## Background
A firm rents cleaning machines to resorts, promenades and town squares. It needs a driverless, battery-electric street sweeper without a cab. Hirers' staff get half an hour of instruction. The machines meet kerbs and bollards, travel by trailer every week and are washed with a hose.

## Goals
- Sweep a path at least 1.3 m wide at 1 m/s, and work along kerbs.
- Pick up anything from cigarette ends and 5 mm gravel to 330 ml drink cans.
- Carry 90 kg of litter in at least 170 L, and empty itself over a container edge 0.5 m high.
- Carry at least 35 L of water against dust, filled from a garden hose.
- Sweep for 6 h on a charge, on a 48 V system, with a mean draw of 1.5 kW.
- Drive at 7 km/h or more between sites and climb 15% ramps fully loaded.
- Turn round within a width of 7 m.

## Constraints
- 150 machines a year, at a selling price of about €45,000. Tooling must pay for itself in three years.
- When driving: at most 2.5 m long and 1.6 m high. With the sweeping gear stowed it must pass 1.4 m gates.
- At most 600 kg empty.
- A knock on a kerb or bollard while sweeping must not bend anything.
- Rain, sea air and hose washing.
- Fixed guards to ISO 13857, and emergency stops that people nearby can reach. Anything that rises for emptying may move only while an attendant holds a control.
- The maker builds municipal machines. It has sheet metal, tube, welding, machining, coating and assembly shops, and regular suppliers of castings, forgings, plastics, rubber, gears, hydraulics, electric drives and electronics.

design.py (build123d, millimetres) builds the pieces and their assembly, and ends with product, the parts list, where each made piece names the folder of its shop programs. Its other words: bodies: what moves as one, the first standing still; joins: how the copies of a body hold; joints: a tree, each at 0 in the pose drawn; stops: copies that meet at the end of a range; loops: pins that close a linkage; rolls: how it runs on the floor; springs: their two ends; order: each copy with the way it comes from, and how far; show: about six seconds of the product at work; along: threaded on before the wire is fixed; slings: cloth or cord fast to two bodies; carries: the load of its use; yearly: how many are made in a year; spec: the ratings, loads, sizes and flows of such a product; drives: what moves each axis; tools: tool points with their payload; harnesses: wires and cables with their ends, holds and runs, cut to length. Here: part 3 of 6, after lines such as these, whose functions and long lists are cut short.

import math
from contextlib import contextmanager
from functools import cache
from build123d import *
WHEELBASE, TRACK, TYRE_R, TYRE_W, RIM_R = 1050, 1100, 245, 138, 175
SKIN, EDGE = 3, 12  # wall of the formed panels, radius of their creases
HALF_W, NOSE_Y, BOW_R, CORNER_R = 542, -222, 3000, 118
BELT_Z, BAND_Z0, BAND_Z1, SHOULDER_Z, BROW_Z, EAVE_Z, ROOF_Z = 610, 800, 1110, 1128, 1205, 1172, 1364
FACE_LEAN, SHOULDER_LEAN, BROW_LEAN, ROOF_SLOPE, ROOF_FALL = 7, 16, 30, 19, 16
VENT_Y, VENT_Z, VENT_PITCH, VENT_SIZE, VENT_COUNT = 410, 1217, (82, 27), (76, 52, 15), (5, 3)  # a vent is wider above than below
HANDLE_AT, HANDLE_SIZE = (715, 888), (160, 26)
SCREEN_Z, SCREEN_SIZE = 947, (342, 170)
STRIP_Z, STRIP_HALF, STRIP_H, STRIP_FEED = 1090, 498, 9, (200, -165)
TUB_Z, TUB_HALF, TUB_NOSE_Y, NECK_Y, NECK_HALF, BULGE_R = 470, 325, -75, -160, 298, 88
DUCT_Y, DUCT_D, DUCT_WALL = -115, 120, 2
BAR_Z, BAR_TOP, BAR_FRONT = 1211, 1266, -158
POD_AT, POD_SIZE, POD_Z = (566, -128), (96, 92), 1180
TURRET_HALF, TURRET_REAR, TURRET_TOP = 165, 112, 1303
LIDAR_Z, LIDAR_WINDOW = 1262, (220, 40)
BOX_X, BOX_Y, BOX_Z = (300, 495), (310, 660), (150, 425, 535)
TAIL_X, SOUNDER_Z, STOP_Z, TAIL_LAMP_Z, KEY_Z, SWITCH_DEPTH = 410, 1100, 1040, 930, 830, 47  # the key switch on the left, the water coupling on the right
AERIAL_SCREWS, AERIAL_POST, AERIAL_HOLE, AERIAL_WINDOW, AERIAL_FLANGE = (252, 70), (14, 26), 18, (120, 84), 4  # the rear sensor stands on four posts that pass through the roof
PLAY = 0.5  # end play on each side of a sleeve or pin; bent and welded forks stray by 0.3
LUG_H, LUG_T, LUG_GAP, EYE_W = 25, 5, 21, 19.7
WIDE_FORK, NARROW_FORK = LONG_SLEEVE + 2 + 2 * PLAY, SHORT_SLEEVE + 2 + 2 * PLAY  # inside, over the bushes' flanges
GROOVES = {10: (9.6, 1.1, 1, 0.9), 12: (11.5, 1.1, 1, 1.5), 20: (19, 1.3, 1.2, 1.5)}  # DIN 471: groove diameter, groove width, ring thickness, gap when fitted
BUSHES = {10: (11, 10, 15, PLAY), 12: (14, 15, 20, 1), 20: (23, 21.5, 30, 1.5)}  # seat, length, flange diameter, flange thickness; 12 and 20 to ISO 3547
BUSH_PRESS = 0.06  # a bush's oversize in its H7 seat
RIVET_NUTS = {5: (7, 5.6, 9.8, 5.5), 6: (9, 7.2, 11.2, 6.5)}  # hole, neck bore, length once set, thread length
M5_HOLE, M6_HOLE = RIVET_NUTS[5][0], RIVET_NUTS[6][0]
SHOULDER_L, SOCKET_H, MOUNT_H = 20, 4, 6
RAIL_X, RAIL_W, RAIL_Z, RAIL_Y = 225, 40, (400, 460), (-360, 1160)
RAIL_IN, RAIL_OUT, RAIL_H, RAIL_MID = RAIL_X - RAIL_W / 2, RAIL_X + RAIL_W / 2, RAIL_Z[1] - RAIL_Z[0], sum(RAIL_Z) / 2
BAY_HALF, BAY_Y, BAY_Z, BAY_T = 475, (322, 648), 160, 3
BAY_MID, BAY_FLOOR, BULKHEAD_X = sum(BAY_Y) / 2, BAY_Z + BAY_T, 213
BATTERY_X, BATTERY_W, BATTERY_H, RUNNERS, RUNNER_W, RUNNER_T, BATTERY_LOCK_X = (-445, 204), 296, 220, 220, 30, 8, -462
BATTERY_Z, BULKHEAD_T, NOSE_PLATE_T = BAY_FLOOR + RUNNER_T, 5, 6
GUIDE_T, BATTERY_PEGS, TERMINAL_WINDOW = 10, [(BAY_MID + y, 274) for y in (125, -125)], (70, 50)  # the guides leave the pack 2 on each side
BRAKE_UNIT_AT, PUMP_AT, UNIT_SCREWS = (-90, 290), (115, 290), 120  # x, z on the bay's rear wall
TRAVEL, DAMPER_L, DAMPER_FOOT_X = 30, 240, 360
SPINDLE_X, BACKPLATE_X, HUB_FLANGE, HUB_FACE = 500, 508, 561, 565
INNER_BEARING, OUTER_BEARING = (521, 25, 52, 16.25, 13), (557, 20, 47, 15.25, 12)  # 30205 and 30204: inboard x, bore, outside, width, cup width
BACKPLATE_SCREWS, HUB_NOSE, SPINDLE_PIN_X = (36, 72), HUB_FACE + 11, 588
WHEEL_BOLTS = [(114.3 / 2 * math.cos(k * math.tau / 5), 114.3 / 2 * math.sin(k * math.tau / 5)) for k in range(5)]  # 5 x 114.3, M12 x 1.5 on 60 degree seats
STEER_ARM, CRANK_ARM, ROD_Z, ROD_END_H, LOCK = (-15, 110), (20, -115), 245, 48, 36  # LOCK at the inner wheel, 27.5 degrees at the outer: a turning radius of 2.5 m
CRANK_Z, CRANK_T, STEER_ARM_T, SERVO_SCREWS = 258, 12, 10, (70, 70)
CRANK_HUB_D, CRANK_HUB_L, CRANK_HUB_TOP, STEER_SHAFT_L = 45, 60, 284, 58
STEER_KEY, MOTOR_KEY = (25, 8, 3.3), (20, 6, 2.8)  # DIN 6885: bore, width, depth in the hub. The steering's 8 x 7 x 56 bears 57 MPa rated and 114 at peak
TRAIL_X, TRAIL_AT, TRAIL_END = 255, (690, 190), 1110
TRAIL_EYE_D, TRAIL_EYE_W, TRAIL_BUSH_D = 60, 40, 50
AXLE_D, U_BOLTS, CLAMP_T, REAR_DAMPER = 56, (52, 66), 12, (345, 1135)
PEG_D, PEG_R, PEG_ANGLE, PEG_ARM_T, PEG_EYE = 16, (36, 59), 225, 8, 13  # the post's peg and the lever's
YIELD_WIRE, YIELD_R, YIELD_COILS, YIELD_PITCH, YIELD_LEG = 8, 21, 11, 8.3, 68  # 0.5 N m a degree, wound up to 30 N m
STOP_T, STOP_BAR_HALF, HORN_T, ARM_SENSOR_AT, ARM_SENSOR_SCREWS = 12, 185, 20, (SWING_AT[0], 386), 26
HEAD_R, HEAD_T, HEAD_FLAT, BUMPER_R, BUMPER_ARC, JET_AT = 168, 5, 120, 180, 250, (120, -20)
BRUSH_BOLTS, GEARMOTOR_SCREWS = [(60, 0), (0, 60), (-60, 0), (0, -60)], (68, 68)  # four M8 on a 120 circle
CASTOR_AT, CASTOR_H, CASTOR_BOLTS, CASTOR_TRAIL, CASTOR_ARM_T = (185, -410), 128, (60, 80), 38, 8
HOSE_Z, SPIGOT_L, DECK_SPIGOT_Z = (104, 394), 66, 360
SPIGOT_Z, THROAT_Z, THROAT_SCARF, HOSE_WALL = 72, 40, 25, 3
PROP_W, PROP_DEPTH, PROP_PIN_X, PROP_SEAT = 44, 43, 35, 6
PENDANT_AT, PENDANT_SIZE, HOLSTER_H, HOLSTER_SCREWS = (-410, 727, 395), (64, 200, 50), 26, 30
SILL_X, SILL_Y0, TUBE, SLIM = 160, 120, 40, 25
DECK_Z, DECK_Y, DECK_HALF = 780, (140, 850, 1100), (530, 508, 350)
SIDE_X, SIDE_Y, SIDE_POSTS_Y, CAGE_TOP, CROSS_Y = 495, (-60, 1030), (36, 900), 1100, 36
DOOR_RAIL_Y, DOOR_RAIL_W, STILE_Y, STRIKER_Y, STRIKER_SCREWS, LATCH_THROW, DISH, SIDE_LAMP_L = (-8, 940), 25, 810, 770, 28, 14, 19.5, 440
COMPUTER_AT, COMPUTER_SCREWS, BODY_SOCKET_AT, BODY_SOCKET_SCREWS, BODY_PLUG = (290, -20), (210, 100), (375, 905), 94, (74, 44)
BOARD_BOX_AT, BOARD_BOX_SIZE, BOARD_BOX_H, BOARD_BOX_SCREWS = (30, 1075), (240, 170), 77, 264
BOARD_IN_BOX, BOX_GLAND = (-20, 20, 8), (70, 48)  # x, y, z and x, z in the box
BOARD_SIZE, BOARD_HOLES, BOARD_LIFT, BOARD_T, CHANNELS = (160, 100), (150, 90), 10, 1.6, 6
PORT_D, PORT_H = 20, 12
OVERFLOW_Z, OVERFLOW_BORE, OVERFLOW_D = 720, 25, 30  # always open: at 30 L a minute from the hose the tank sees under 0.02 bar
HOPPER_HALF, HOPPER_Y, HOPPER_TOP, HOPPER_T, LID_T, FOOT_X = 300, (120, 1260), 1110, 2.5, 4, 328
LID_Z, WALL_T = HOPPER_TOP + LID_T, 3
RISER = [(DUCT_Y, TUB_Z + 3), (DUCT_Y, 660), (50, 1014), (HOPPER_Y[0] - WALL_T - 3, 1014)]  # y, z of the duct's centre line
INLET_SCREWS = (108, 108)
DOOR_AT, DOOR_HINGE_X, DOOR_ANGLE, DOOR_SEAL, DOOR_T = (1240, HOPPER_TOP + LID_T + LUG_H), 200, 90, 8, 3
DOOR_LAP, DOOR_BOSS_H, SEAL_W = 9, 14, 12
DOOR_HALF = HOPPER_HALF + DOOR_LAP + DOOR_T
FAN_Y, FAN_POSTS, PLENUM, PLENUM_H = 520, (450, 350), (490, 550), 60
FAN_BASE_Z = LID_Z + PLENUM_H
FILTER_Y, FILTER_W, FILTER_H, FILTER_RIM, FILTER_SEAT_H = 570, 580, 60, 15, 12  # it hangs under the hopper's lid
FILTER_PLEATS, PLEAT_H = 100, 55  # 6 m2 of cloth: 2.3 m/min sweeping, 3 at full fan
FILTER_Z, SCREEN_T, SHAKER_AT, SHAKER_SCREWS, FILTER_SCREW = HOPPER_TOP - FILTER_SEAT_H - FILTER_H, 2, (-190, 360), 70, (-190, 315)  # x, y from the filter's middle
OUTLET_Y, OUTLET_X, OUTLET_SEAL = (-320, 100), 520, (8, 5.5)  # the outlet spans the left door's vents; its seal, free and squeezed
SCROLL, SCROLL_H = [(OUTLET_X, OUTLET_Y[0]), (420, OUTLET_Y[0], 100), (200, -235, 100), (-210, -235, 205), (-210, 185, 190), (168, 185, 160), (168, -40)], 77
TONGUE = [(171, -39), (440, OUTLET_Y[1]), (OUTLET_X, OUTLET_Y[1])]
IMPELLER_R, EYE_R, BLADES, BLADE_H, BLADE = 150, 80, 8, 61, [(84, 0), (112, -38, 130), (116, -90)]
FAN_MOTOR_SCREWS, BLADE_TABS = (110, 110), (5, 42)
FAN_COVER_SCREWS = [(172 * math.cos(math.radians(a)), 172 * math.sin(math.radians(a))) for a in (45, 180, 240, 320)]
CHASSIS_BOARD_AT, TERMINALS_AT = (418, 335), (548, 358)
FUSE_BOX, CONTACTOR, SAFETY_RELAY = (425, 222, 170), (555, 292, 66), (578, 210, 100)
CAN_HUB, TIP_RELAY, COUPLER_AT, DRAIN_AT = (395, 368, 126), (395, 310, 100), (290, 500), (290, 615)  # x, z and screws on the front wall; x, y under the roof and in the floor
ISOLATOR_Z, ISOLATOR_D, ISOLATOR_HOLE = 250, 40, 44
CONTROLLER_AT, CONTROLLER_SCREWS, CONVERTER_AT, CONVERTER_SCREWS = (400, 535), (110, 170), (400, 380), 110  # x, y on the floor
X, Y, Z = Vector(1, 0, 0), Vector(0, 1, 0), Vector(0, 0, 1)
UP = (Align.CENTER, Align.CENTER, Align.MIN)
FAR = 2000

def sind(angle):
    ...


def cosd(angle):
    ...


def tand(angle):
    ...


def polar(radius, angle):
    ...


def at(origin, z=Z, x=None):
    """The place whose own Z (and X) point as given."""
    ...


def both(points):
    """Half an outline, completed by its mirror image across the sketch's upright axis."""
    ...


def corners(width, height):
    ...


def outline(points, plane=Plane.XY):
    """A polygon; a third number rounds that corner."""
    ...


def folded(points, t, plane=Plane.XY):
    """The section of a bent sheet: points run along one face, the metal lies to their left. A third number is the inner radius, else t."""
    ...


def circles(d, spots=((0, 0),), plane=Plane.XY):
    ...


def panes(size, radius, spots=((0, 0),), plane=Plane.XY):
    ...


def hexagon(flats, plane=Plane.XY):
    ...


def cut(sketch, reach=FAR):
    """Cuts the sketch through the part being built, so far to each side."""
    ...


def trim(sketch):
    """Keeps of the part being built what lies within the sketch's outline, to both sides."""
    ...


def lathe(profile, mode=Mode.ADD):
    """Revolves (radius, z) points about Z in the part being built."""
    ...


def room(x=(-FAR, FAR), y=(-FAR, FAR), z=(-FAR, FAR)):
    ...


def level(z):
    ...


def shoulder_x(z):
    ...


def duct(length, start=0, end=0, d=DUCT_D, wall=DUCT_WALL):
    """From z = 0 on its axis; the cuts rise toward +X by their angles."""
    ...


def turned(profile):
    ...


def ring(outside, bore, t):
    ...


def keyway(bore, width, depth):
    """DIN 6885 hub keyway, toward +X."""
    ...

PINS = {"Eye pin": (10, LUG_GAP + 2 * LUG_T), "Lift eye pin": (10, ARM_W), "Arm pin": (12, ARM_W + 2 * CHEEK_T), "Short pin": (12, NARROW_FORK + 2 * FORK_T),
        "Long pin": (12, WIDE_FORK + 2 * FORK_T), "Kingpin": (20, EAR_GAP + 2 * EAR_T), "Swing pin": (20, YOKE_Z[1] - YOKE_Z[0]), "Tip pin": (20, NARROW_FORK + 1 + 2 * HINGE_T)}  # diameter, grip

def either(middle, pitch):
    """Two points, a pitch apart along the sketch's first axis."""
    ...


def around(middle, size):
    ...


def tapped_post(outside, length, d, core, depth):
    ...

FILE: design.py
def make_hopper_foot():
    with BuildPart() as foot:
        extrude(folded([(HOPPER_HALF, DECK_Z + 50), (HOPPER_HALF, DECK_Z, 6), (FOOT_X + 16, DECK_Z)], LID_T, Plane.XZ), 16, both=True)
        cut(circles(7, [(FOOT_X, 0)]))
    return foot.part


def riser_leg(k):
    """Place, length and mitres of one straight of the riser duct."""
    points = [Vector(0, y, z) for y, z in RISER]
    ways = [b - a for a, b in zip(points, points[1:])]
    turns = [0, *(a.get_angle(b) / 2 for a, b in zip(ways, ways[1:])), 0]
    return at(points[k], ways[k], ways[k].cross(X)), ways[k].length, turns[k], -turns[k + 1]


def make_riser_foot():
    return duct(*riser_leg(0)[1:])


def make_riser():
    return duct(*riser_leg(1)[1:])


def make_riser_head():
    return duct(*riser_leg(2)[1:])


def make_riser_flange():
    return ring(DUCT_D + 32, DUCT_D - 2 * DUCT_WALL, 3)


def make_inlet_flange():
    with BuildPart() as flange:
        extrude(panes((140, 140), 16), 3)
        cut(circles(DUCT_D - 2 * DUCT_WALL))
        cut(circles(6.6, corners(*INLET_SCREWS)))
    return flange.part


def make_hopper_door():
    half, back = DOOR_HALF, HOPPER_Y[1] + DOOR_SEAL + DOOR_T
    with BuildPart() as door:
        extrude(folded([(half, back - 45), (half, back, 4), (-half, back, 4), (-half, back - 45)], DOOR_T, level(DECK_Z - DOOR_LAP)), LID_Z - DECK_Z + 2 * DOOR_LAP)
    return door.part


def make_door_rib():
    with BuildPart() as rib:
        extrude(outline(both([(HOPPER_HALF - 60, -30), (HOPPER_HALF - 16, -6), (HOPPER_HALF - 16, 0)])), LID_T)
    return rib.part


def make_door_seal():
    """Soft closed-cell foam; the hopper's edges meet the middle of its width."""
    size = [v - HOPPER_T for v in (2 * HOPPER_HALF, LID_Z - DECK_Z)]
    with BuildPart() as seal:
        extrude(panes([v + SEAL_W for v in size], 8), 12)  # drawn free; the shut door squeezes it to 8
        cut(panes([v - SEAL_W for v in size], 5))
    return seal.part


def make_door_knuckle():
    reach, drop = HOPPER_Y[1] + DOOR_SEAL + DOOR_T - DOOR_AT[0], 60
    with BuildPart() as knuckle:
        extrude(outline([(-14, -14, 12), (reach, -14), (reach, -drop), (reach + 12, -drop, 4), (reach + 12, 14, 20), (-14, 14, 12)]), LUG_GAP / 2 - PLAY, both=True)
        cut(circles(10.2))
    return knuckle.part


def make_boss_pad():
    """Spreads the door actuator's pull over the hopper's wall."""
    return ring(54, 16, DOOR_HALF - HOPPER_HALF)


def make_door_boss():
    return ring(32, 8, DOOR_BOSS_H)


def make_litter_screen():
    """A slotted tray under the lid, in which the filter lies like a drawer; the origin is under the filter's middle."""
    half, top = FILTER_W / 2 + 2 * SCREEN_T, HOPPER_TOP - FILTER_Z
    front, rear = -FILTER_W / 2 - FILTER_RIM, FILTER_SCREW[1] + 20
    with BuildPart() as screen:
        extrude(folded([(-half, top), (-half, -SCREEN_T), (half, -SCREEN_T), (half, top)], SCREEN_T, Plane.XZ.offset(-rear)), rear - front)
        with BuildSketch() as slots:
            with GridLocations(184, 18, 3, 30):
                Rectangle(172, 9)
        cut(slots.sketch)
        cut(circles(7, [FILTER_SCREW]))
    return screen.part


def make_fan_post():
    return tapped_post(20, PLENUM_H, 8, 6.8, 20)


def outlet_x(z):
    """The back of the outlet's flange, which leans with the door."""
    return shoulder_x(z) - (SKIN + OUTLET_SEAL[1] + WALL_T) / cosd(SHOULDER_LEAN)


def outlet_side():
    """The scroll's walls seen from ahead, from their lower edge."""
    low, top = (outlet_x(FAN_BASE_Z + LID_T + z) for z in (-1, SCROLL_H + 1))
    return outline([(-FAR, -1), (low, -1), (top, SCROLL_H + 1), (-FAR, SCROLL_H + 1)], Plane.XZ)


def outlet_ring(t, openings=None):
    mouth = OUTLET_Y[1] - OUTLET_Y[0], round(SCROLL_H / cosd(SHOULDER_LEAN))
    with BuildPart() as piece:
        extrude(panes([v + 2 * SEAL_W for v in mouth], 10), t)
        cut(openings or panes(mouth, 3))
    return piece.part


def make_outlet_flange():
    """The fan's fixed guard, with a slot behind each vent of the door: 19 high and much farther from the impeller than the 120 that ISO 13857 asks."""
    with BuildSketch() as slots:
        with GridLocations(VENT_PITCH[0], round(VENT_PITCH[1] / cosd(SHOULDER_LEAN)), *VENT_COUNT):
            RectangleRounded(VENT_PITCH[0] - 5, 19, 3)
    return outlet_ring(WALL_T, slots.sketch)


def make_outlet_seal():
    return outlet_ring(OUTLET_SEAL[0])  # drawn free; the shut door squeezes it


def scroll_plate(eye, t, top, half=245, back=200):
    side, front, rear, mouth = SCROLL[2][1] - 12, OUTLET_Y[0] - 10, OUTLET_Y[1] + 10, outlet_x(FAN_BASE_Z + top)
    with BuildPart() as plate:
        extrude(outline([(mouth, front), (SCROLL[1][0], front), (SCROLL[2][0], side), (-half, side, 20), (-half, back, 20), (half, back, 20), (TONGUE[1][0], rear), (mouth, rear)]), t)
        cut(circles(2 * eye))
    return plate.part


def make_scroll_floor():
    with BuildPart() as floor:
        add(scroll_plate(EYE_R - 2, LID_T, LID_T, PLENUM[0] / 2 + 10, FILTER_Y - FAN_Y + PLENUM[1] / 2 + 10))
        cut(circles(9, corners(*FAN_POSTS)))
    return floor.part


def make_scroll_top():
    with BuildPart() as top:
        add(scroll_plate(IMPELLER_R + 4, WALL_T, LID_T + SCROLL_H + WALL_T))
        cut(circles(22, corners(*FAN_POSTS)))  # ways for the driver
        cut(circles(M6_HOLE, FAN_COVER_SCREWS))
    return top.part


def make_scroll_wall():
    with BuildPart() as wall:
        extrude(folded(SCROLL, 2), SCROLL_H)
        trim(outlet_side())
    return wall.part


def make_scroll_tongue():
    with BuildPart() as tongue:
        extrude(folded(TONGUE, 2), SCROLL_H)
        trim(outlet_side())
    return tongue.part


def make_fan_cover():
    with BuildPart() as cover:
        extrude(circles(370), LID_T)
        cut(circles(60.3))
        cut(circles(6.6, FAN_COVER_SCREWS + corners(*FAN_MOTOR_SCREWS)))
    return cover.part


def blade_tabs(play=0):
    """A tab on each straight end of a blade."""
    with BuildSketch() as tabs:
        for a, b, along in zip(BLADE, BLADE[1:], BLADE_TABS):
            way = (Vector(b[:2]) - Vector(a[:2])).normalized()
            with Locations(at(Vector(a[:2]) + way * along + Z.cross(way) * WALL_T / 2, Z, way)):
                Rectangle(7 + play, WALL_T + play)
    return tabs.sketch


def impeller_disc(bore):
    """The blades' tabs are plug welded in its slots."""
    slots = blade_tabs(0.3)
    with BuildPart() as disc:
        add(ring(2 * IMPELLER_R, bore, WALL_T))
        for k in range(BLADES):
            cut(slots.rotate(Axis.Z, 360 * k / BLADES))
    return disc.part


def make_impeller_back():
    """The welded wheel is balanced on its reamed bore to ISO 21940 G 6.3, with rivets in the ring of holes."""
    with BuildPart() as back:
        add(impeller_disc(40.2))
        cut(circles(4.1, [polar(IMPELLER_R - 12, 180 * k / BLADES) for k in range(2 * BLADES)]))
    return back.part


def make_impeller_shroud():
    return impeller_disc(2 * EYE_R)


def make_impeller_blade():
    with BuildPart() as blade:
        extrude(folded(BLADE, WALL_T), BLADE_H)
        extrude(blade_tabs().moved(Pos(0, 0, -WALL_T)), BLADE_H + 2 * WALL_T)
    return blade.part


def impeller_hub_profile():
    return [(10, 5.5), (10.5, 6), (29, 6), (29, 0), (20, 0), (20, -21), (19, -22), (10.5, -22), (10, -21.5)]


def make_impeller_hub():
    with BuildPart() as hub:
        lathe(impeller_hub_profile())
        cut(keyway(*MOTOR_KEY))
    return hub.part


def make_drive_board():
    with BuildPart() as board:
        Box(*BOARD_SIZE, BOARD_T, align=UP)
        cut(circles(3.2, corners(*BOARD_HOLES)))
    return board.part


# ======== Standard parts
FLATS = {3: 5.5, 5: 8, 8: 13, 10: 16, 12: 18, 16: 24, 20: 26, 22: 27, 32: 39}
KEYS = {3: 2.5, 4: 3, 5: 4, 6: 5, 8: 6}


def shank(d, length):
    return [(d / 2, 0), (d / 2, 0.6 - length), (d / 2 - 0.6, -length), (0, -length)]


def cap_screw(d, length):
    head = {3: 5.5, 4: 7, 5: 8.5, 6: 10, 8: 13}[d] / 2
    with BuildPart() as screw:
        lathe([(0, d), (head, d), (head, 0), *shank(d, length)])
        extrude(hexagon(KEYS[d], level(d)), -d / 2, mode=Mode.SUBTRACT)
    return screw.part


def button_screw(d, length):
    head, high = {5: 9.5, 6: 10.5, 8: 14}[d] / 2, 0.55 * d
    with BuildPart() as screw:
        lathe([(0, high), (0.5 * head, high), (0.9 * head, 0.4 * high), (head, 0), *shank(d, length)])
        extrude(hexagon(round(0.64 * d), level(high)), -0.6 * high, mode=Mode.SUBTRACT)
    return screw.part


def make_panel_screw():
    with BuildPart() as screw:
        add(button_screw(6, 16))
        extrude(circles(17), 1.2)
    return screw.part


def make_thumb_screw():
    return turned([(0, 15), (12, 15), (12, 10), (6, 10), (6, 0), *shank(6, 16)])


def make_strut_pin():
    """Its two locking balls are drawn as a bead"""
    grip = PROP_W + 6 + PLAY
    return turned([(0, 16), (8, 16), (8, 12), (4, 10), (4, 3), (6, 3), (6, 0), (3, 0), (3, -grip), (3.45, -grip - 0.6), (3.45, -grip - 1.4), (3, -grip - 2.5), (3, -grip - 5), (2.4, -grip - 6), (0, -grip - 6)])


def make_tapping_screw():
    return turned([(0, 3.5), (2.6, 3.5), (4, 2), (4, 0), (2.1, 0), (2.1, -12.6), (0.4, -16), (0, -16)])


def bolt(d, length):
    with BuildPart() as screw:
        extrude(hexagon(FLATS[d]), {8: 5.3, 10: 6.4, 12: 7.5}[d])
        lathe([(0, 0), *shank(d, length)])
    return screw.part


def nut(d, high):
    with BuildPart() as piece:
        extrude(hexagon(FLATS[d]), high)
        cut(circles(d))
    return piece.part


def make_wheel_bolt():
    with BuildPart() as screw:
        extrude(hexagon(17), 12)
        lathe([(0, 2), (11, 2), (11, 0), (6, -5 / tand(30)), *shank(12, 30)[1:]])
    return screw.part


def make_castle_nut():
    with BuildPart() as piece:
        add(nut(16, 16))
        with PolarLocations(0, 3, angular_range=180):
            with Locations((0, 0, 10)):
                Box(40, 4.5, 6, align=UP, mode=Mode.SUBTRACT)
    return piece.part


def make_spindle_pin():
    return turned([(1.2, -14), (1.7, -14), (2.02, -13), (2.02, 13), (1.7, 14), (1.2, 14)])


def make_grease_cap():
    """Driven into the outer cup's bore, up to its bead on z = 0. Drawn as fitted; free, its skirt is 0.3 over the bore"""
    r = OUTER_BEARING[2] / 2 + 0.02
    return turned([(r - 1, -6), (r - 0.4, -6), (r, -5), (r, 0), (26, 0), (26, 2), (r, 2), (r - 1, 20, 5), (0, 20), (0, 19), (r - 2, 19, 4), (r - 1, 2)])


def rivet_nut(d, wall=3):
    """As set in a wall whose face is z = 0, with its fold behind. The low rim, which sinks into the hole's mouth, is left out"""
    hole, neck, length, threaded = RIVET_NUTS[d]
    length += wall - 3
    r, fold, start = hole / 2, 1.35 * hole / 2, threaded - length
    return turned([(neck / 2, 0), (r, 0), (r, -wall), (fold, -wall), (fold, start), (r, start), (r, -length), (d / 2, -length), (d / 2, start), (neck / 2, start)])


def circlip(d):
    groove, _, t, gap = GROOVES[d]
    with BuildPart() as clip:
        with BuildSketch():
            Circle(groove / 2 + 0.1 * d + 1.2)
            Circle(groove / 2, mode=Mode.SUBTRACT)
            Rectangle(d, gap, align=(Align.MIN, Align.CENTER), mode=Mode.SUBTRACT)
        extrude(amount=t)
    return clip.part


def flanged_bush(d, length=None):
    seat, usual, flange, t = BUSHES[d]
    r, end = (seat + BUSH_PRESS) / 2, t - (length or usual)
    return turned([(d / 2 + 0.02, t), (flange / 2, t), (flange / 2, 0), (r, 0), (r, end + 0.5), (r - 0.3, end), (d / 2 + 0.02, end)])


def make_trailing_bush():
    """Its voids lie above and below the pin. They give 7 each way, so the axle rolls 1.6 degrees, 30 at a wheel, without twisting its arms."""
    r, wide, long = TRAIL_BUSH_D / 2 + 0.04, TRAIL_EYE_W / 2, NARROW_FORK / 2 - PLAY
    half = [(6.02, long), (11, long), (11, wide + 2), (r - 1, wide), (r, wide - 1)]
    with BuildPart() as bush:
        lathe(half + [(u, -z) for u, z in half[::-1]])
        cut(panes((22, 7), 3, [(0, 16), (0, -16)]))
    return bush.part


def shoulder_screw(length):
    """ISO 7379; the shoulder stands on z = 0."""
    with BuildPart() as screw:
        lathe([(0, length + 7), (8, length + 7), (8, length), (4.98, length), (4.98, 0), (3.1, 0), (3.1, -2.8), (4, -2.8), *shank(8, 13)[1:]])
        extrude(hexagon(5, level(length + 7)), -4, mode=Mode.SUBTRACT)
    return screw.part


def make_standoff():
    with BuildPart() as post:
        extrude(hexagon(FLATS[3]), BOARD_LIFT)
        lathe([(0, 0), *shank(3, 5)])
        extrude(circles(3, plane=level(BOARD_LIFT)), -7, mode=Mode.SUBTRACT)
    return post.part


def make_battery_peg():
    with BuildPart() as peg:
        lathe([(0, 24), (4, 24), (8, 14), (8, 0), *shank(8, 8)])
        extrude(hexagon(4, level(24)), -4, mode=Mode.SUBTRACT)
    return peg.part


def make_u_bolt():
    """Round the axle, which lies along X."""
    r = U_BOLTS[1] / 2
    with BuildPart() as piece:
        revolve(circles(10, [(0, r)]), Axis.X, 180)
        extrude(circles(10, [(0, r), (0, -r)]), TRAIL_AT[1] - TUBE / 2 - CLAMP_T - 15 - TYRE_R)
    return piece.part


def make_hose_clamp():
    r = DUCT_D / 2 + HOSE_WALL
    with BuildPart() as clamp:
        lathe([(r, -6), (r + 0.8, -6), (r + 0.8, 6), (r, 6)])
        with Locations((r + 5.2, 0)):
            Box(10, 22, 12)
    return clamp.part


def make_suction_hose():
    r, (low, top) = DUCT_D / 2, HOSE_Z
    folds = [(r + 1 + 5 * (k % 2), z) for k, z in enumerate(range(low + 36, top - 30, 10))]
    return turned([(r, low + 32), (r + 3, low + 32), *((u + 1.5, z) for u, z in folds), (r + 3, top - 30), (r + 3, top), (r, top), (r, top - 32), *folds[::-1], (r, low + 35)])


def make_hose_cuff():
    return ring(DUCT_D + 6, DUCT_D, 32)


def gland(bore, d=32):
    """The loom's braid ends at its mouth, and resin is poured round each single wire in it; the resin is left out"""
    with BuildPart() as piece:
        extrude(hexagon(d + 4), 6)
        lathe([(0, -11), (d / 2, -11), (d / 2, 6), (d / 2 + 2, 6), (d / 2 + 2, 30, 5), (0, 30)])
        cut(circles(bore))
    return piece.part


def make_tie_mount():
    with BuildPart() as mount:
        extrude(panes((16, 16), 2), 2)
        Box(16, 8, MOUNT_H, align=UP)
        add(room((-3, 3), z=(2, 4)), mode=Mode.SUBTRACT)
    return mount.part


def make_grommet():
    t = BAR_Z - BROW_Z
    return turned([(12, -2), (18, -2), (18, 0), (15, 0), (15, t), (18, t), (18, t + 2), (12, t + 2)])

def make_blanking_plug():
    return turned([(0, 2), (14, 2), (14, 0), (11, 0), (11, -WALL_T), (12.5, -WALL_T), (10, -6), (0, -6)])


def make_breather():
    """A capped membrane vent on a hollow M10 stud."""
    return turned([(2.5, -10), (5, -10), (5, 0), (12, 0), (12, 10), (9, 14), (0, 14), (0, 8), (2.5, 8)])


def make_drain_valve():
    """Its lips let water out of the cabinet and shut against spray; they are drawn round"""
    return turned([(8, 0.8), (13, 0.8), (13, 0), (11, 0), (11, -BAY_T), (12.5, -BAY_T), (10, -6), (2, -18), (0.5, -18), (8, -5)])


# ======== Bought units
SOCKET_SIZES = {"Deutsch 4": (19, 19), "Deutsch 2": (19, 14), "XT90": (24, 13), "Mini-Fit 2x12": (54, 12), "Mini-Fit 2x6": (29, 12), "Mini-Fit 2x4": (20, 12), "Mini-Fit 2x2": (12, 12),
                "M12 power 4": (14, 14), "M12 8": (14, 14), "M8 4": (10, 10), "SMA": (8, 8), "USB-C": (14, 8), "SB175": (56, 27),
                "Mini-Fit 2x3": (16, 12), "Micro-Fit 2x11": (36, 10), "Micro-Fit 2x5": (18, 10), "Micro-Fit 2x4": (15, 10)}
SOCKETS = {  # place on the unit, way out, plug
    "Lift actuator": [((0, -18, 31), -Y, "Deutsch 4")], "Short actuator": [((36, 0, 18), -Z, "Deutsch 4")], "Tip actuator": [((50, 0, 18), -Z, "Deutsch 4")],
    "Nozzle actuator": [((0, -18, 31), -Y, "Deutsch 4")], "Door actuator": [((36, 0, 18), -Z, "Deutsch 4")],
    "Steering servo": [((-150, -30, -52), -Y, "Deutsch 4")], "Brush motor": [((-40, 0, 18), -X, "M12 power 4")], "Fan motor": [((0, 76, 60), Y, "XT90"), ((0, 76, 36), Y, "M8 4")],
    "Fuse box": [((-40, 24, 34), Z, "Mini-Fit 2x4"), ((-48, 0, 34), Z, "Mini-Fit 2x6"), ((-44, -24, 34), Z, "Mini-Fit 2x12"), ((4, 0, 34), Z, "XT90"), ((4, -24, 34), Z, "XT90")],
    "CAN hub": [((32, 0, 24), Z, "Micro-Fit 2x11"), ((-38, 0, 24), Z, "Micro-Fit 2x5"), ((-8, 0, 24), Z, "Micro-Fit 2x4")],
    "Tip relay": [((28, 0, 40), Z, "Mini-Fit 2x2"), ((-28, 0, 40), Z, "Mini-Fit 2x4"), ((0, 0, 40), Z, "Mini-Fit 2x3")], "Ethernet coupler": [((s * 16, 0, 11), X * s, "M8 4") for s in (-1, 1)],
    "Traction controller": [((30, y, 50), Z, "Mini-Fit 2x4") for y in (-60, 60)], "Converter": [((0, 0, 40), Z, "Mini-Fit 2x6")], "Contactor": [((0, -18, 52), Z, "Mini-Fit 2x2")],
    "Safety relay": [((x, 0, 40), Z, "Mini-Fit 2x4") for x in (-18, 22)], "Brake unit": [((-20, 0, 64), Z, "Deutsch 4")], "Water pump": [((0, 0, 62), Z, "Deutsch 2")],
    "Filter shaker": [((23, 0, 34), X, "Deutsch 2")], "Level switch": [((0, 0, 12), Z, "M8 4")],
    "Computer": [((56, 48, 70), Z, "Deutsch 4"), ((10, 48, 70), Z, "M12 8"), ((-70, -48, 70), Z, "USB-C"), *(((x, -48, 70), Z, "M8 4") for x in (-14, 14, 42)), ((70, -48, 70), Z, "SMA"),
                 ((-28, 48, 70), Z, "M8 4"), ((-70, 48, 70), Z, "M12 8"), *(((84, y, 70), Z, "SMA") for y in (48, 20))],
    "Display": [((120, -40, -35), -Z, "USB-C")], "Lidar": [((45, 42, 44), Y, "M8 4")], "Dome sensor": [((4, 0, 0), Z, "M8 4")], "Satellite antenna": [((0, 0, -12), -Z, "SMA")],
    "Rear sensor": [((0, 20, -16), -Z, "M12 8"), *(((0, y, -16), -Z, "SMA") for y in (-4, -24))], "Nose camera": [((0, 0, -12), -Z, "M8 4")], "Tail lamp": [((0, 0, -12), -Z, "M8 4")],
    "Sounder": [((0, 0, -12), -Z, "M8 4")], "Side lamp": [((SIDE_LAMP_L / 2, 0, 9), X, "M8 4")],
    "Battery": [((BATTERY_X[1] + 16, TERMINALS_AT[0] - BAY_MID, TERMINALS_AT[1] - BATTERY_Z + z), X, by) for z, by in ((15, "M8 4"), (-7, "SB175"))],
    "Nose sensor": [((10 - SOCKET_H, 0, -14.8), X, "M8 4")], "Lamp strip": [((STRIP_FEED[0], STRIP_FEED[1] - SOCKET_H, STRIP_Z), Y, "M8 4")]}


def socketed(name, part):
    with BuildPart() as whole:
        add(part)
        for point, way, by in SOCKETS[name]:
            extrude(panes(SOCKET_SIZES[by], 3, plane=Plane(at(point, way) * Pos(0, 0, SOCKET_H))), -12)
    return whole.part


def eye(radius, neck, way=1):
    """Adds a pin eye along Y at the origin, with its neck along Z."""
    extrude(outline([(-radius, way * neck), (-radius, -way * radius, radius - 0.5), (radius, -way * radius, radius - 0.5), (radius, way * neck)], Plane.XZ), EYE_W / 2, both=True)


def actuator_housing(toward, tube=28, motor=34, rod=20, gear=(18, 44), can=94, length=128, radius=10):
    """The rear pin lies along Y, the rod leaves toward +Z, the motor lies beside the tube."""
    beside = Vector(toward) * (motor + 2)
    with BuildPart() as housing:
        eye(radius, gear[0] + 1)
        with BuildSketch(level(gear[0])):
            SlotCenterPoint(beside / 2, beside, motor + 2)
        extrude(amount=gear[1] - gear[0])
        extrude(circles(tube, plane=level(gear[1])), length - gear[1])
        extrude(circles(motor, [beside], level(gear[1])), can - gear[1])
        extrude(circles(rod + 0.1, plane=level(gear[1])), length, mode=Mode.SUBTRACT)
        cut(circles(10.1, plane=Plane.XZ))
    return housing.part


def make_lift_actuator():
    return actuator_housing(Y, length=115)


def make_nozzle_actuator():
    return actuator_housing(Y, length=135)


def make_door_actuator():
    return actuator_housing(X, can=110, length=175)


def make_short_actuator():
    return actuator_housing(X)


def make_tip_actuator():
    return actuator_housing(X, 40, 48, 25, (18, 68), 190, 545, 13)


def actuator_rod(length, slot=0):
    """A brush or the nozzle hangs on the end of the slot in the eye, and can rise over a bump."""
    with BuildPart() as rod:
        lathe([(0, -length), (10, -length), (10, -18 - slot), (EYE_W / 2, -18 - slot), (EYE_W / 2, 7), (7, 10), (0, 10)])
        with BuildSketch(Plane.XZ) as bore:
            if slot:
                SlotCenterPoint((0, -slot / 2), (0, 0), 10.1)
            else:
                Circle(10.1 / 2)
        cut(bore.sketch)
    return rod.part


def make_tip_rod():
    with BuildPart() as rod:
        eye(12, 22, -1)
        extrude(circles(25, plane=level(-20)), -480)
        cut(circles(10.1, plane=Plane.XZ))
    return rod.part


def make_damper():
    with BuildPart() as body:
        eye(12, 17)
        lathe([(0, 16), (16, 16), (18, 20), (18, 38), (29, 38), (29, 44), (18, 44), (18, 150), (6.05, 150), (6.05, 24), (0, 24)])
        cut(circles(10.1, plane=Plane.XZ))
    return body.part


def make_damper_rod():
    with BuildPart() as rod:
        eye(12, 22, -1)
        lathe([(0, -20), (10, -20), (14, -34), (29, -36), (29, -42), (16, -42), (13, -52), (6, -52), (6, -170), (0, -170)])  # with spring seat and bump stop
        cut(circles(10.1, plane=Plane.XZ))
    return rod.part


def coil_spring(wire, turns):
    """From its upper seat along Z."""
    length, mean = DAMPER_L - 86, 23.5
    with BuildPart() as spring:
        with BuildLine() as path:
            Helix((length - wire) / turns, length - wire, mean, (0, 0, wire / 2))
        with BuildSketch(Plane(path.line @ 0, z_dir=path.line % 0)):
            Circle(wire / 2)
        sweep(is_frenet=True)
    return spring.part


def make_yield_spring():
    """About Z, z = 0 in its middle. Its legs cross and run along X on both sides of the two pegs, so a turn either way winds it up."""
    length = YIELD_COILS * YIELD_PITCH
    with BuildPart() as spring:
        with BuildLine() as path:
            coil = Helix(YIELD_PITCH, length, YIELD_R, (0, 0, -length / 2))
            for start, way in ((coil @ 0, -(coil % 0)), (coil @ 1, coil % 1)):
                knee = start + (X + way) * ((PEG_D + YIELD_WIRE) / 2 / abs(way.Y))
                TangentArc(start, knee, tangent=way)
                leg = Line(knee, (YIELD_LEG, knee.Y, knee.Z))
        with BuildSketch(Plane(leg @ 1, z_dir=X)):
            Circle(YIELD_WIRE / 2)
        sweep(path=path.wire())
    return spring.part


def bearing_cup(bearing):
    """Its back on z = 0."""
    _, bore, outside, _, width = bearing
    return turned([(outside / 2 - 5, 0), (outside / 2, 0), (outside / 2, width), (outside / 2 - 2, width)])


def bearing_cone(bearing):
    """With its rollers and cage."""
    _, bore, outside, width, cup = bearing
    r = outside / 2 - 0.04
    return turned([(bore / 2, 1.25), (r - 5 + 3 * 1.25 / cup, 1.25), (r - 2, cup), (r - 6, cup + 1), (r - 7, width), (bore / 2, width)])


def backplate_profile(bore):
    x = BACKPLATE_X
    return [(bore, x), (88, x), (88, x + 3), (79.5, x + 3), (79.5, x + 38), (72, x + 38), (72, x + 3), (bore, x + 3)]


def make_brake_backplate():
    with BuildPart() as plate:
        lathe(backplate_profile(20.1))
        with Locations((58, 0, BACKPLATE_X + 18)):
            Box(26, 60, 30)  # wheel cylinder
        extrude(circles(12, [(62, 0)], level(BACKPLATE_X)), -4)
        cut(circles(8.5, corners(*BACKPLATE_SCREWS[::-1])))
    return plate.part


def drum_profile(bore):
    return [(bore, HUB_FLANGE), (80, HUB_FLANGE), (80, BACKPLATE_X + 6), (86, BACKPLATE_X + 6), (86, HUB_FACE - 3), (83, HUB_FACE), (bore, HUB_FACE)]


def make_brake_drum():
    with BuildPart() as drum:
        lathe(drum_profile(30.1))
        cut(circles(13, WHEEL_BOLTS))
    return drum.part


def make_rear_axle():
    """Tubes, differential and reduction case, finned motor with its brake, and the drums' backplates; along X."""
    motor, side = (-150, 10), lambda x: Plane.YZ.offset(x)
    with BuildPart() as axle:
        extrude(circles(AXLE_D, plane=side(0)), BACKPLATE_X, both=True)
        for s in (1, -1):
            add(turned(backplate_profile(15)).moved(at((0, 0, 0), s * X)))
            add(room((s * TRAIL_X - 19, s * TRAIL_X + 19), (-26, 26), (TRAIL_AT[1] + TUBE / 2 - TYRE_R, 0)))
        with BuildSketch(side(-190)):
            Circle(92)
            SlotCenterPoint((motor[0] / 2, motor[1] / 2), motor, 148)
        extrude(amount=100)
        add(turned([(0, -215), (34, -215), (70, -190), (70, -90), (34, -40), (0, -40)]).moved(at((0, 0, 0), X)))
        with BuildSketch(side(-90)):
            with Locations(motor):
                Circle(62)
                with PolarLocations(64, 20):
                    Rectangle(14, 4)
        extrude(amount=220)
        extrude(circles(120, [motor], side(130)), 70)
        add(room((50, 130), (motor[0] - 40, motor[0] + 40), (60, 105)))  # terminal box
        for s in (1, -1):
            extrude(circles(30.1, plane=side(s * 440)), s * 100, mode=Mode.SUBTRACT)
    return axle.part


def make_half_shaft():
    with BuildPart() as shaft:
        lathe([(0, 440.2), (15, 440.2), (15, HUB_FLANGE - 12), (69, HUB_FLANGE - 12), *drum_profile(69)[:-1], (30, HUB_FACE), (30, HUB_NOSE), (0, HUB_NOSE)])
        cut(circles(12, WHEEL_BOLTS))
    return shaft.part


def make_steering_servo():
    """Hangs from z = 0; the output points down."""
    with BuildPart() as servo:
        extrude(panes((92, 92), 8), -100)
        extrude(circles(68, plane=level(-100)), -8)
        extrude(circles(70, [(0, -52)], Plane.YZ.offset(-40)), -50)
        extrude(panes((60, 60), 6, [(0, -52)], Plane.YZ.offset(-90)), -105)  # 60 mm flange
        extrude(circles(8, corners(*SERVO_SCREWS)), -18, mode=Mode.SUBTRACT)
        extrude(circles(35.1, plane=level(-70)), -60, mode=Mode.SUBTRACT)
    return servo.part


def keyed_shaft(key, collar, inside, length):
    """An output shaft with its DIN 6885 key and a tapped end; the shoulder is z = 0 and the end points down."""
    d, width, depth = key
    with BuildPart() as shaft:
        lathe([(0, inside), (collar / 2, inside), (collar / 2, 0), (d / 2 - 0.01, 0), (d / 2 - 0.01, 1 - length), (d / 2 - 1, -length), (4, -length), (4, 20 - length), (0, 20 - length)])
        add(room((d / 2 - 3, d / 2 + depth - 0.3), (0.01 - width / 2, width / 2 - 0.01), (1 - length, -1)))
    return shaft.part


def make_steering_shaft():
    return keyed_shaft(STEER_KEY, 35, RAIL_Z[0] - 6 - 70.2 - CRANK_HUB_TOP, STEER_SHAFT_L)


def make_motor_shaft():
    return keyed_shaft(MOTOR_KEY, 25, 37.8, 27)


def make_rod_end():
    """The ball's bore lies along Z, the stud along X."""
    with BuildPart() as end:
        Cylinder(13, 10.5)
        extrude(circles(10, plane=Plane.YZ), ROD_END_H)
        Sphere(9.55, mode=Mode.SUBTRACT)
    return end.part


def make_rod_end_ball():
    with BuildPart() as ball:
        Sphere(9.52)
        add(room(z=(-7, 7)), mode=Mode.INTERSECT)
        cut(circles(10.05))
    return ball.part


def make_brush_motor():
    with BuildPart() as motor:
        lathe([(12.55, -HEAD_T), (25, -HEAD_T), (25, 0), (55, 0), (55, 6), (40, 6), (40, 42), (33, 42), (33, 101), (30, 104), (0, 104), (0, 30), (12.55, 30)])
        cut(circles(5.5, corners(*GEARMOTOR_SCREWS)))
    return motor.part


def make_fan_motor():
    with BuildPart() as motor:
        lathe([(12.55, -3), (30, -3), (30, 0), (88, 0), (88, 14), (70, 14), (70, 74), (64, 80), (0, 80), (0, 32), (12.55, 32)])
        with PolarLocations(73, 24, 7.5):
            with Locations((0, 0, 42)):
                Box(10, 3, 56)
        extrude(circles(6, corners(*FAN_MOTOR_SCREWS)), 12, mode=Mode.SUBTRACT)
    return motor.part


def make_spray_jet():
    """Under the bumper. Its hollow stud goes up through the head plate, whose underside is z = 0."""
    with BuildPart() as jet:
        extrude(outline([(-10, 0), (38, 0), (38, -8), (52, -46), (24, -46), (24, -12), (-10, -12)], Plane.XZ), 15, both=True)
        extrude(circles(10), 25)
        extrude(circles(3, plane=level(22)), -29, mode=Mode.SUBTRACT)
        extrude(circles(2.5, [(0, 20)], Plane.YZ), -6, mode=Mode.SUBTRACT)
        extrude(circles(2.5, [(0, -5.5)], Plane.YZ), 32, mode=Mode.SUBTRACT)
        extrude(circles(3, [(32, 0)], level(-4)), -50, mode=Mode.SUBTRACT)
    return jet.part


def make_castor_plate():
    with BuildPart() as plate:
        extrude(panes((85, 100), 8), -3)
        extrude(circles(60), -8)
        extrude(circles(16), -16)
        cut(circles(9, corners(*CASTOR_BOLTS)))
    return plate.part


def make_castor_fork():
    axle = 50 - CASTOR_H
    with BuildPart() as fork:
        extrude(circles(62, plane=level(-8.1)), -10)
        for s in (1, -1):
            extrude(outline([(-20, -16), (20, -16), (CASTOR_TRAIL + 18, axle - 12, 10), (CASTOR_TRAIL - 10, axle - 12, 10)], Plane.YZ.offset(s * 20)), s * 2.5)
        extrude(circles(10, [(CASTOR_TRAIL, axle)], Plane.YZ), 27, both=True)
        cut(circles(16.1), 20)
    return fork.part


def make_castor_wheel():
    return turned([(5.05, -19.8), (14, -19.8), (16, -10), (36, -10), (38, -16), (50, -16, 7), (50, 16, 7), (38, 16), (36, 10), (16, 10), (14, 19.8), (5.05, 19.8)])


def make_battery():
    (x0, x1), half = BATTERY_X, BATTERY_W / 2
    y, z = TERMINALS_AT[0] - BAY_MID, TERMINALS_AT[1] - BATTERY_Z
    with BuildPart() as battery:
        add(room((x0, x1), (-half, half), (0, BATTERY_H)))
        fillet(battery.edges().filter_by(Axis.X), 5)
        trim(outline([(x0, -half), (x1 - 20, -half), (x1, 6 - half), (x1, half - 6), (x1 - 20, half), (x0, half)]))  # lead-in
        extrude(circles(16.6, [(u - BAY_MID, v - BATTERY_Z) for u, v in BATTERY_PEGS], Plane.YZ.offset(x1)), -24, mode=Mode.SUBTRACT)  # the pegs hold its inner end down
        add(room((BATTERY_LOCK_X - 14, x0), (-half + 20, half - 20), (0, 6)))
        cut(circles(7, [(BATTERY_LOCK_X, s * RUNNERS / 2) for s in (1, -1)]))
        extrude(folded([(x0, 60), (x0 - 30, 60), (x0 - 30, -60), (x0, -60)], 6, level(120)), 14)  # handle
        extrude(panes([v - 6 for v in TERMINAL_WINDOW], 3, [(y, z)], Plane.YZ.offset(x1)), 16)
        knob = [(0, ISOLATOR_Z - BATTERY_Z)]  # the isolator is turned and padlocked from outside the right side box
        extrude(circles(ISOLATOR_D, knob, Plane.YZ.offset(x0)), -BOX_X[1] - 2 - x0)
        extrude(panes((10, ISOLATOR_D - 4), 3, knob, Plane.YZ.offset(-BOX_X[1])), -20)
        cut(circles(7, [(-BOX_X[1] - 11, knob[0][1])], Plane.XZ), 10)
    return battery.part


def footed(size, foot, screws, d):
    """A case on a flange 3 thick, which stands on z = 0."""
    with BuildPart() as unit:
        extrude(panes(foot, 4), 3)
        extrude(panes(size[:2], 4), size[2])
        cut(circles(d, screws))
    return unit.part


def studded(case, top, d, spots):
    with BuildPart() as unit:
        add(case)
        extrude(circles(d, spots, level(top)), 12)
    return unit.part


CONTROLLER_STUDS, CONTACTOR_STUDS, FUSE_STUDS = [(0, 24 * k) for k in range(-2, 3)], [(14, 0), (-14, 0)], [(64, 30), (64, 10), (64, -10), (64, -30), (40, 30), (40, -10)]


def make_traction_controller():
    return studded(footed((92, 180, 50), (126, 186), corners(*CONTROLLER_SCREWS), 5.5), 50, 6, CONTROLLER_STUDS)


def make_contactor():
    return studded(footed((50, 50, 52), (80, 40), either((0, 0), CONTACTOR[2]), 5.5), 52, 8, CONTACTOR_STUDS)


def make_fuse_box():
    return studded(footed((154, 80, 34), (184, 40), either((0, 0), FUSE_BOX[2]), 5.5), 34, 6, FUSE_STUDS)


def make_safety_relay():
    return footed((84, 56, 40), (114, 30), either((0, 0), SAFETY_RELAY[2]), 5.5)


def make_tip_relay():
    return footed((84, 50, 40), (114, 30), either((0, 0), TIP_RELAY[2]), 5.5)


def make_can_hub():
    return footed((110, 40, 24), (140, 30), either((0, 0), CAN_HUB[2]), 5.5)


def make_ethernet_coupler():
    with BuildPart() as coupler:
        extrude(panes((32, 18), 2), 18)
    return coupler.part


def holster_screws():
    return either((0, RAIL_MID - PENDANT_AT[2]), HOLSTER_SCREWS)


def make_pendant_holster():
    half = PENDANT_SIZE[0] / 2 - 0.1
    with BuildPart() as holster:
        extrude(outline(both([(half + 3, 0), (half + 3, HOLSTER_H + 36), (half + 2, HOLSTER_H + 36), (half, HOLSTER_H + 32), (half + 0.3, HOLSTER_H)]), Plane.XZ), 55, both=True)
        cut(circles(5.5, holster_screws()))
        extrude(panes((52, 96), 4, plane=level(3)), FAR, mode=Mode.SUBTRACT)
    return holster.part


def make_pendant():
    """Stop button, key, and buttons to raise and lower; the enabling bar is in its grip. Its lead, wound round the holster, is drawn as one ring"""
    w, h, t = PENDANT_SIZE
    face = level(HOLSTER_H + t)
    with BuildPart() as pendant:
        extrude(panes((w, h), 10, plane=level(HOLSTER_H)), t)
        extrude(circles(24, [(0, y) for y in (65, 15, -25, -65)], face), 8)
        extrude(circles(40, [(0, 65)], face.offset(8)), 14)
        extrude(circles(14, [(0, -h / 2 - 4)], level(10)), HOLSTER_H + 20)
        with BuildSketch(level(3)):
            SlotOverall(h + 24, w + 40, rotation=90)
            SlotOverall(h - 8, w + 8, rotation=90, mode=Mode.SUBTRACT)
        extrude(amount=HOLSTER_H - 4)
    return pendant.part


def make_converter():
    return footed((100, 80, 40), (124, 40), either((0, 0), CONVERTER_SCREWS), 5.5)


def make_computer():
    with BuildPart() as computer:
        add(footed((190, 130, 70), (226, 120), corners(*COMPUTER_SCREWS), 5.5))
        with Locations((0, 0, 70)):
            with GridLocations(14, 0, 12, 1):
                Box(8, 140, 24, mode=Mode.SUBTRACT)
    return computer.part


def make_brake_unit():
    """Motor, push rod, master cylinder and reservoir on one bracket; Y is up."""
    with BuildPart() as unit:
        add(footed((80, 70, 64), (140, 40), either((0, 0), UNIT_SCREWS), 6.6))
        extrude(circles(52, [(0, 34)], Plane.XZ), 110)
        extrude(panes((60, 44), 8, [(0, 36)], Plane.XZ), -85)
    return unit.part


def make_water_pump():
    """With strainer and shut-off valve; Y is up."""
    with BuildPart() as pump:
        add(footed((70, 56, 62), (140, 40), either((0, 0), UNIT_SCREWS), 6.6))
        extrude(circles(50, [(0, 33)], Plane.XZ), 105)
    return pump.part


def make_charging_socket():
    with BuildPart() as socket:
        add(footed((96, 50, 44), (140, 40), either((0, 0), UNIT_SCREWS), 6.6))
        extrude(panes((28, 26), 4, either((0, 0), 40), level(44)), -24, mode=Mode.SUBTRACT)
    return socket.part


def make_charging_cap():
    with BuildPart() as cap:
        extrude(panes((102, 56), 7, plane=level(30)), 17)
        extrude(panes((95.8, 49.8), 4, plane=level(30)), 14, mode=Mode.SUBTRACT)
    return cap.part


def make_body_socket():
    """The housing in which the plugs of the two looms meet."""
    with BuildPart() as socket:
        add(footed((81, 51, 20), (106, 51), either((0, 0), BODY_SOCKET_SCREWS), 5.5))
        cut(panes(BODY_PLUG, 0.5))
        extrude(panes(BODY_PLUG, 0.5, plane=level(10)), 1, both=True)  # contact insert
    return socket.part


def box_lid_screws():
    return corners(*(v - 12 for v in BOARD_BOX_SIZE))


def make_board_box():
    bosses = around(BOARD_IN_BOX, BOARD_HOLES)
    with BuildPart() as box:
        add(footed((*BOARD_BOX_SIZE, BOARD_BOX_H), (BOARD_BOX_SCREWS + 20, 60), either((0, 0), BOARD_BOX_SCREWS), 6.6))
        extrude(panes([v - 2 * WALL_T for v in BOARD_BOX_SIZE], 2, plane=level(WALL_T)), FAR, mode=Mode.SUBTRACT)
        extrude(panes((11, 11), 4, box_lid_screws()), BOARD_BOX_H)
        extrude(circles(4, box_lid_screws(), level(BOARD_BOX_H)), -8, mode=Mode.SUBTRACT)
        extrude(circles(9, bosses), BOARD_IN_BOX[2])
        extrude(circles(3, bosses, level(BOARD_IN_BOX[2])), -6, mode=Mode.SUBTRACT)
        cut(circles(20.5, [BOX_GLAND], Plane.XZ.offset(BOARD_BOX_SIZE[1] / 2)), 10)
    return box.part


def make_board_box_lid():
    with BuildPart() as lid:
        extrude(panes(BOARD_BOX_SIZE, 4), WALL_T)
        cut(circles(4.5, box_lid_screws()))
    return lid.part


def make_tank_boss():
    return turned([(8, -4), (PORT_D / 2, -4), (PORT_D / 2, 0), (14, 0), (14, PORT_H), (8, PORT_H)])


def make_overflow_boss():
    r, bore = OVERFLOW_D / 2 - 0.04, OVERFLOW_BORE / 2
    return turned([(bore, 0), (23, 0), (23, 3), (19, 3), (19, 20), (r + 1, 20), (r, 19), (r, 3), (bore, 3)])


def make_tank_breather():
    """From its socket along Z, then down along X to the body's open floor."""
    with BuildPart() as pipe:
        with BuildLine(Plane.XZ) as path:
            FilletPolyline((0, 0), (0, 58), (OVERFLOW_Z - TUB_Z - 5, 58), radius=35)
        with BuildSketch():
            Circle(OVERFLOW_D / 2)
            Circle(OVERFLOW_BORE / 2, mode=Mode.SUBTRACT)
        sweep(path=path.wire())
    return pipe.part


def tank_fitting(d, head, high, bore=0):
    with BuildPart() as fitting:
        extrude(hexagon(head), high)
        extrude(circles(d), -10)
        if bore:
            cut(circles(bore))
    return fitting.part


def make_filter():
    """It slides out through the hopper's door by the block on its rear, on which the shaker knocks."""
    inside = FILTER_W - 2 * FILTER_RIM
    folds = [((inside + 2) * (k / FILTER_PLEATS - 1) / 2, 0.5 + PLEAT_H * (k % 2)) for k in range(2 * FILTER_PLEATS + 1)]
    with BuildPart() as panel:
        extrude(panes((FILTER_W, FILTER_W), 5), FILTER_H)
        extrude(panes((40, 130), 6, [FILTER_SCREW]), FILTER_H)
        extrude(circles(6, [FILTER_SCREW]), 16, mode=Mode.SUBTRACT)
        cut(panes((inside, inside), 1))
        extrude(outline(folds + [(x, z + 4) for x, z in folds[::-1]], Plane.XZ), inside / 2 + 1, both=True)
    return panel.part


def make_filter_shaker():
    """Its plunger reaches down through the hopper's lid."""
    with BuildPart() as shaker:
        add(footed((46, 46, 52), (SHAKER_SCREWS + 20, 46), either((0, 0), SHAKER_SCREWS), 6.6))
        extrude(circles(12), PLAY - LID_T - FILTER_SEAT_H)
    return shaker.part


# ======== Display, sensors and fittings of the skin
def make_display():
    """The glass is z = 0."""
    with BuildPart() as display:
        extrude(panes((SCREEN_SIZE[0] - 2, SCREEN_SIZE[1] - 3), 5), -10)
        extrude(panes((SCREEN_SIZE[0] + 24, SCREEN_SIZE[1] + 24), 5, plane=level(-10)), -25)
        extrude(circles(4, corners(100, 100), level(-35)), 8, mode=Mode.SUBTRACT)
    return display.part


def turret_face():
    """The outside of the sensor housing's front wall at the lidar's height, Z outward."""
    lean = math.degrees(math.atan2(24 * 0.6, TURRET_TOP - 7 - BAR_Z + 17))
    return at((0, BAR_FRONT + 4 - 7 / cosd(lean) + (LIDAR_Z - BAR_Z + 17) * tand(lean), LIDAR_Z), (0, -cosd(lean), sind(lean)), X)


def make_lidar_window():
    with BuildPart() as pane:
        extrude(panes([v + 14 for v in LIDAR_WINDOW], 5), -2)
    return pane.part


def make_lidar():
    return footed((140, 84, 72), (176, 40), either((0, 0), 160), 5.5)


def make_dome_sensor():
    """Under each pod; z = 0 on the core plate."""
    depth = BROW_Z - POD_Z
    return turned([(0, 0), (28, 0), (28, 3 - depth), (23, 3 - depth), (23, -depth - 24, 22), (0, -depth - 24)])


def on_stud(profile, length=12):
    """Its hollow M20 stud goes down through the panel at z = 0."""
    return turned([(0, -length), (10, -length), (10, 0), *profile])


def make_satellite_antenna():
    with BuildPart() as antenna:
        with BuildSketch(Plane.XZ):
            with BuildLine():
                Polyline((0, 34), (0, -12), (10, -12), (10, 0), (80, 0), (85, 9))
                RadiusArc((85, 9), (0, 34), -157)
            make_face()
        revolve(axis=Axis.Z)
    return antenna.part


def make_rear_sensor():
    """Rear lidar, second satellite antenna and mobile aerial in one case. Its gasketed flange covers the roof's holes"""
    with BuildPart() as unit:
        extrude(outline([(-80, 0), (-92, 66), (50, 66 + 142 * tand(ROOF_FALL - 8)), (80, 0)], Plane.YZ), 114, both=True)
        fillet(unit.edges().filter_by_position(Axis.Z, 1, FAR), 6)
        extrude(panes([v + 36 for v in AERIAL_SCREWS], 10), AERIAL_FLANGE)
        extrude(panes((26, 66), 6), -16)
        cut(circles(6.4, corners(*AERIAL_SCREWS)))
    return unit.part


def make_arm_sensor():
    """Reads where the post's edge stands. An arm that has left its lever stops the robot"""
    with BuildPart() as sensor:
        extrude(panes((40, 18), 2), 21)
        cut(circles(4.5, either((0, 0), ARM_SENSOR_SCREWS)))
        extrude(circles(8, either((0, 0), ARM_SENSOR_SCREWS), level(3)), 21, mode=Mode.SUBTRACT)
    return sensor.part


def make_nose_camera():
    return on_stud([(15, 0), (15, 10), (10, 12), (10, 22, 8), (0, 22)])


def make_nose_sensor():
    return on_stud([(20, 0), (20, 4, 3), (0, 4)], 19.5)


def make_nose_cap():
    return turned([(0, -6), (4.1, -6), (4.1, 0), (10, 0), (10, 8, 5), (0, 8)])


def make_sounder():
    return on_stud([(22, 0), (22, 20, 4), (5, 20), (5, 12), (0, 12)])


def make_side_lamp():
    """Lies on the upper side rail and shines out through the door's lenses"""
    with BuildPart() as lamp:
        extrude(panes((SIDE_LAMP_L, 24), 3), 22)
    return lamp.part


def make_tail_lamp():
    return on_stud([(34, 0), (34, 16, 10), (0, 16)])


def panel_switch(head):
    """Its M22 barrel goes down through the panel at z = 0; head, barrel and clip-on contact blocks are one round piece"""
    return turned([(0, -SWITCH_DEPTH), (10.5, -SWITCH_DEPTH), (10.5, -14), (11, -14), (11, 0), *head])


def make_stop_button():
    return panel_switch([(14.7, 0), (14.7, 11), (9, 11), (9, 20), (20, 22), (20, 39, 8), (0, 39)])


def make_key_switch():
    return panel_switch([(15, 0), (15, 9, 2), (9.5, 9), (9.5, 10.5), (0, 10.5)])


def make_water_coupling():
    return on_stud([(16, 0), (16, 6), (8, 6), (8, 14), (6.5, 15), (6.5, 18), (8, 19), (7, 28), (0, 28)])


def latch_bolt_z():
    """The bolt lies just behind the striker."""
    face = SIDE_X + SLIM / 2 - HALF_W - 0.1
    return face - 8, face


def make_flush_handle():
    """Its rim lies on z = 0; the bolt's case is behind the dish. The paddle is drawn as part of the dish"""
    (w, h), (low, top) = HANDLE_SIZE, latch_bolt_z()
    with BuildPart() as handle:
        extrude(panes((w + 10, h + 10), 10), 1.5)
        extrude(panes((w - 1, h - 1), 6), -DISH)
        add(room((-40, 25), (-12, 12), (low - 3, -DISH)))
        extrude(panes((w - 6, h - 6), 4, plane=level(2)), -DISH, mode=Mode.SUBTRACT)
        add(room((-20 - LATCH_THROW, -10), (-10, 10), (low - 0.1, top + 0.1)), mode=Mode.SUBTRACT)
        add(room((-10, 25), (-7.1, 7.1), (low - 0.1, top + 0.1)), mode=Mode.SUBTRACT)
    return handle.part


def make_latch_bolt():
    (low, top), tip = latch_bolt_z(), 41
    with BuildPart() as piece:
        extrude(outline([(-10, low), (tip - 13, low), (tip, top - 1), (tip, top), (-10, top)], Plane.XZ), 7, both=True)
        add(room((-20, -10), (-9.8, 9.8), (low, top)))
    return piece.part


# ======== Layout. The robot is put together here in the order of its assembly; each copy gets its place, its body and its joins.
PLACES, BODIES, JOINS, ORDER = {}, {"frame": []}, [], [[]]
JOINTS, LOOPS, SPRINGS, DRIVES, STOPS = [], [], [], [], []
NOW = {"side": 1, "body": "frame"}
SIDES = {1: "left", -1: "right"}


def m(v):
    """A point or direction given for the left side, on the side now being built."""
    v = Vector(v)
    return [round(c, 10) + 0.0 for c in (NOW["side"] * v.X, v.Y, v.Z)]


def sides():
    for NOW["side"], word in SIDES.items():
        yield word
    NOW["side"] = 1


def upright(*point):
    """A place that is moved to the other side without being turned round."""
    return at(point, Z, X * NOW["side"])


def on(body):
    NOW["body"] = body
    return body


def approach(way):
    """way: from the piece's place outward, as one move or a list of moves."""
    return {"path": [m(v) for v in way]} if isinstance(way, list) else {"from": m(way.normalized()), "travel": round(way.length)}


def put(name, *places, way=Z * 100, body=None, flip=False, **joins):
    """One step of the order; way None adds to the step before. On the right side a piece is turned round, or with flip turned over."""
    copies = []
    for place in map(Plane, places):
        PLACES.setdefault(name, []).append(at(m(place.origin), m(place.z_dir * (NOW["side"] if flip else 1)), m(place.x_dir)))
        copies.append(f"{name}-{len(PLACES[name])}")
    BODIES.setdefault(body or NOW["body"], []).extend(copies)
    JOINS.extend([copy, other, kind] for kind, others in joins.items() for other in ([others] if isinstance(others, str) else others) for copy in copies)
    if way is None:
        ORDER[-1][-1]["put"].extend(copies)
    else:
        ORDER[-1].append({"put": list(copies), **approach(way)})
    return copies[0] if len(copies) == 1 else copies


@contextmanager
def bench(name, way):
    """What is put within is built aside, and then comes in as one."""
    ORDER.append([])
    yield
    steps = ORDER.pop()
    ORDER[-1] += [{"group": name, "steps": steps}, {"put": ["@" + name], **approach(way)}]


def fit(name, place, spots=((0, 0),), travel=40, onward=(), **more):
    """Screws, nuts and the like, which come along the Z of their place."""
    way = Plane(place).z_dir * travel
    return put(name, *(place * Pos(*spot) for spot in spots), way=[way, *onward] if onward else way, **more)


def pin(name, middle, axis, body, onward=(), clip_from=None):
    d, grip = PINS[name]
    headed = name not in ("Long pin", "Swing pin")
    copy = fit(name, at(middle + axis * (grip / 2 + PLAY) * headed, axis), travel=grip + 12, onward=onward, body=body)
    for way in (-axis,) if headed else (axis, -axis):
        fit(f"Circlip {d}", at(middle + way * (grip / 2 + PLAY + 0.05), way), travel=6 if clip_from else 15, onward=[clip_from] if clip_from else onward, body=body, snap=copy)


def bushes(d, middle, axis, length, host):
    for s in (1, -1):
        fit(f"Bush {d}", at(middle + axis * s * length / 2, axis * s), press=host)


def rivet_nuts(host, face, spots=((0, 0),), d=6, **more):
    """Walls of 3 and under hold no thread; they get these nuts after welding and coating."""
    fit(f"Rivet nut M{d}", face, spots, 20, crimp=host, **more)


def lugs(middle, tip, axis, host, name="Lug", pitch=LUG_GAP + LUG_T):
    for s in (1, -1):
        put(name, at(middle + axis * s * pitch / 2, axis, tip.cross(axis)), way=tip * 60, flip=True, weld=host)


def hinge(name, parent, child, point, axis, limits=None, **more):
    JOINTS.append({"name": name, "type": "hinge", "on": parent, "moves": child, "at": m(point), "axis": m(axis * NOW["side"]), **({"range": list(limits)} if limits else {}), **more})
    return JOINTS[-1]


def closes(first, second, point, axis, **more):
    LOOPS.append({"between": [first, second], "at": m(point), "axis": m(axis), **more})
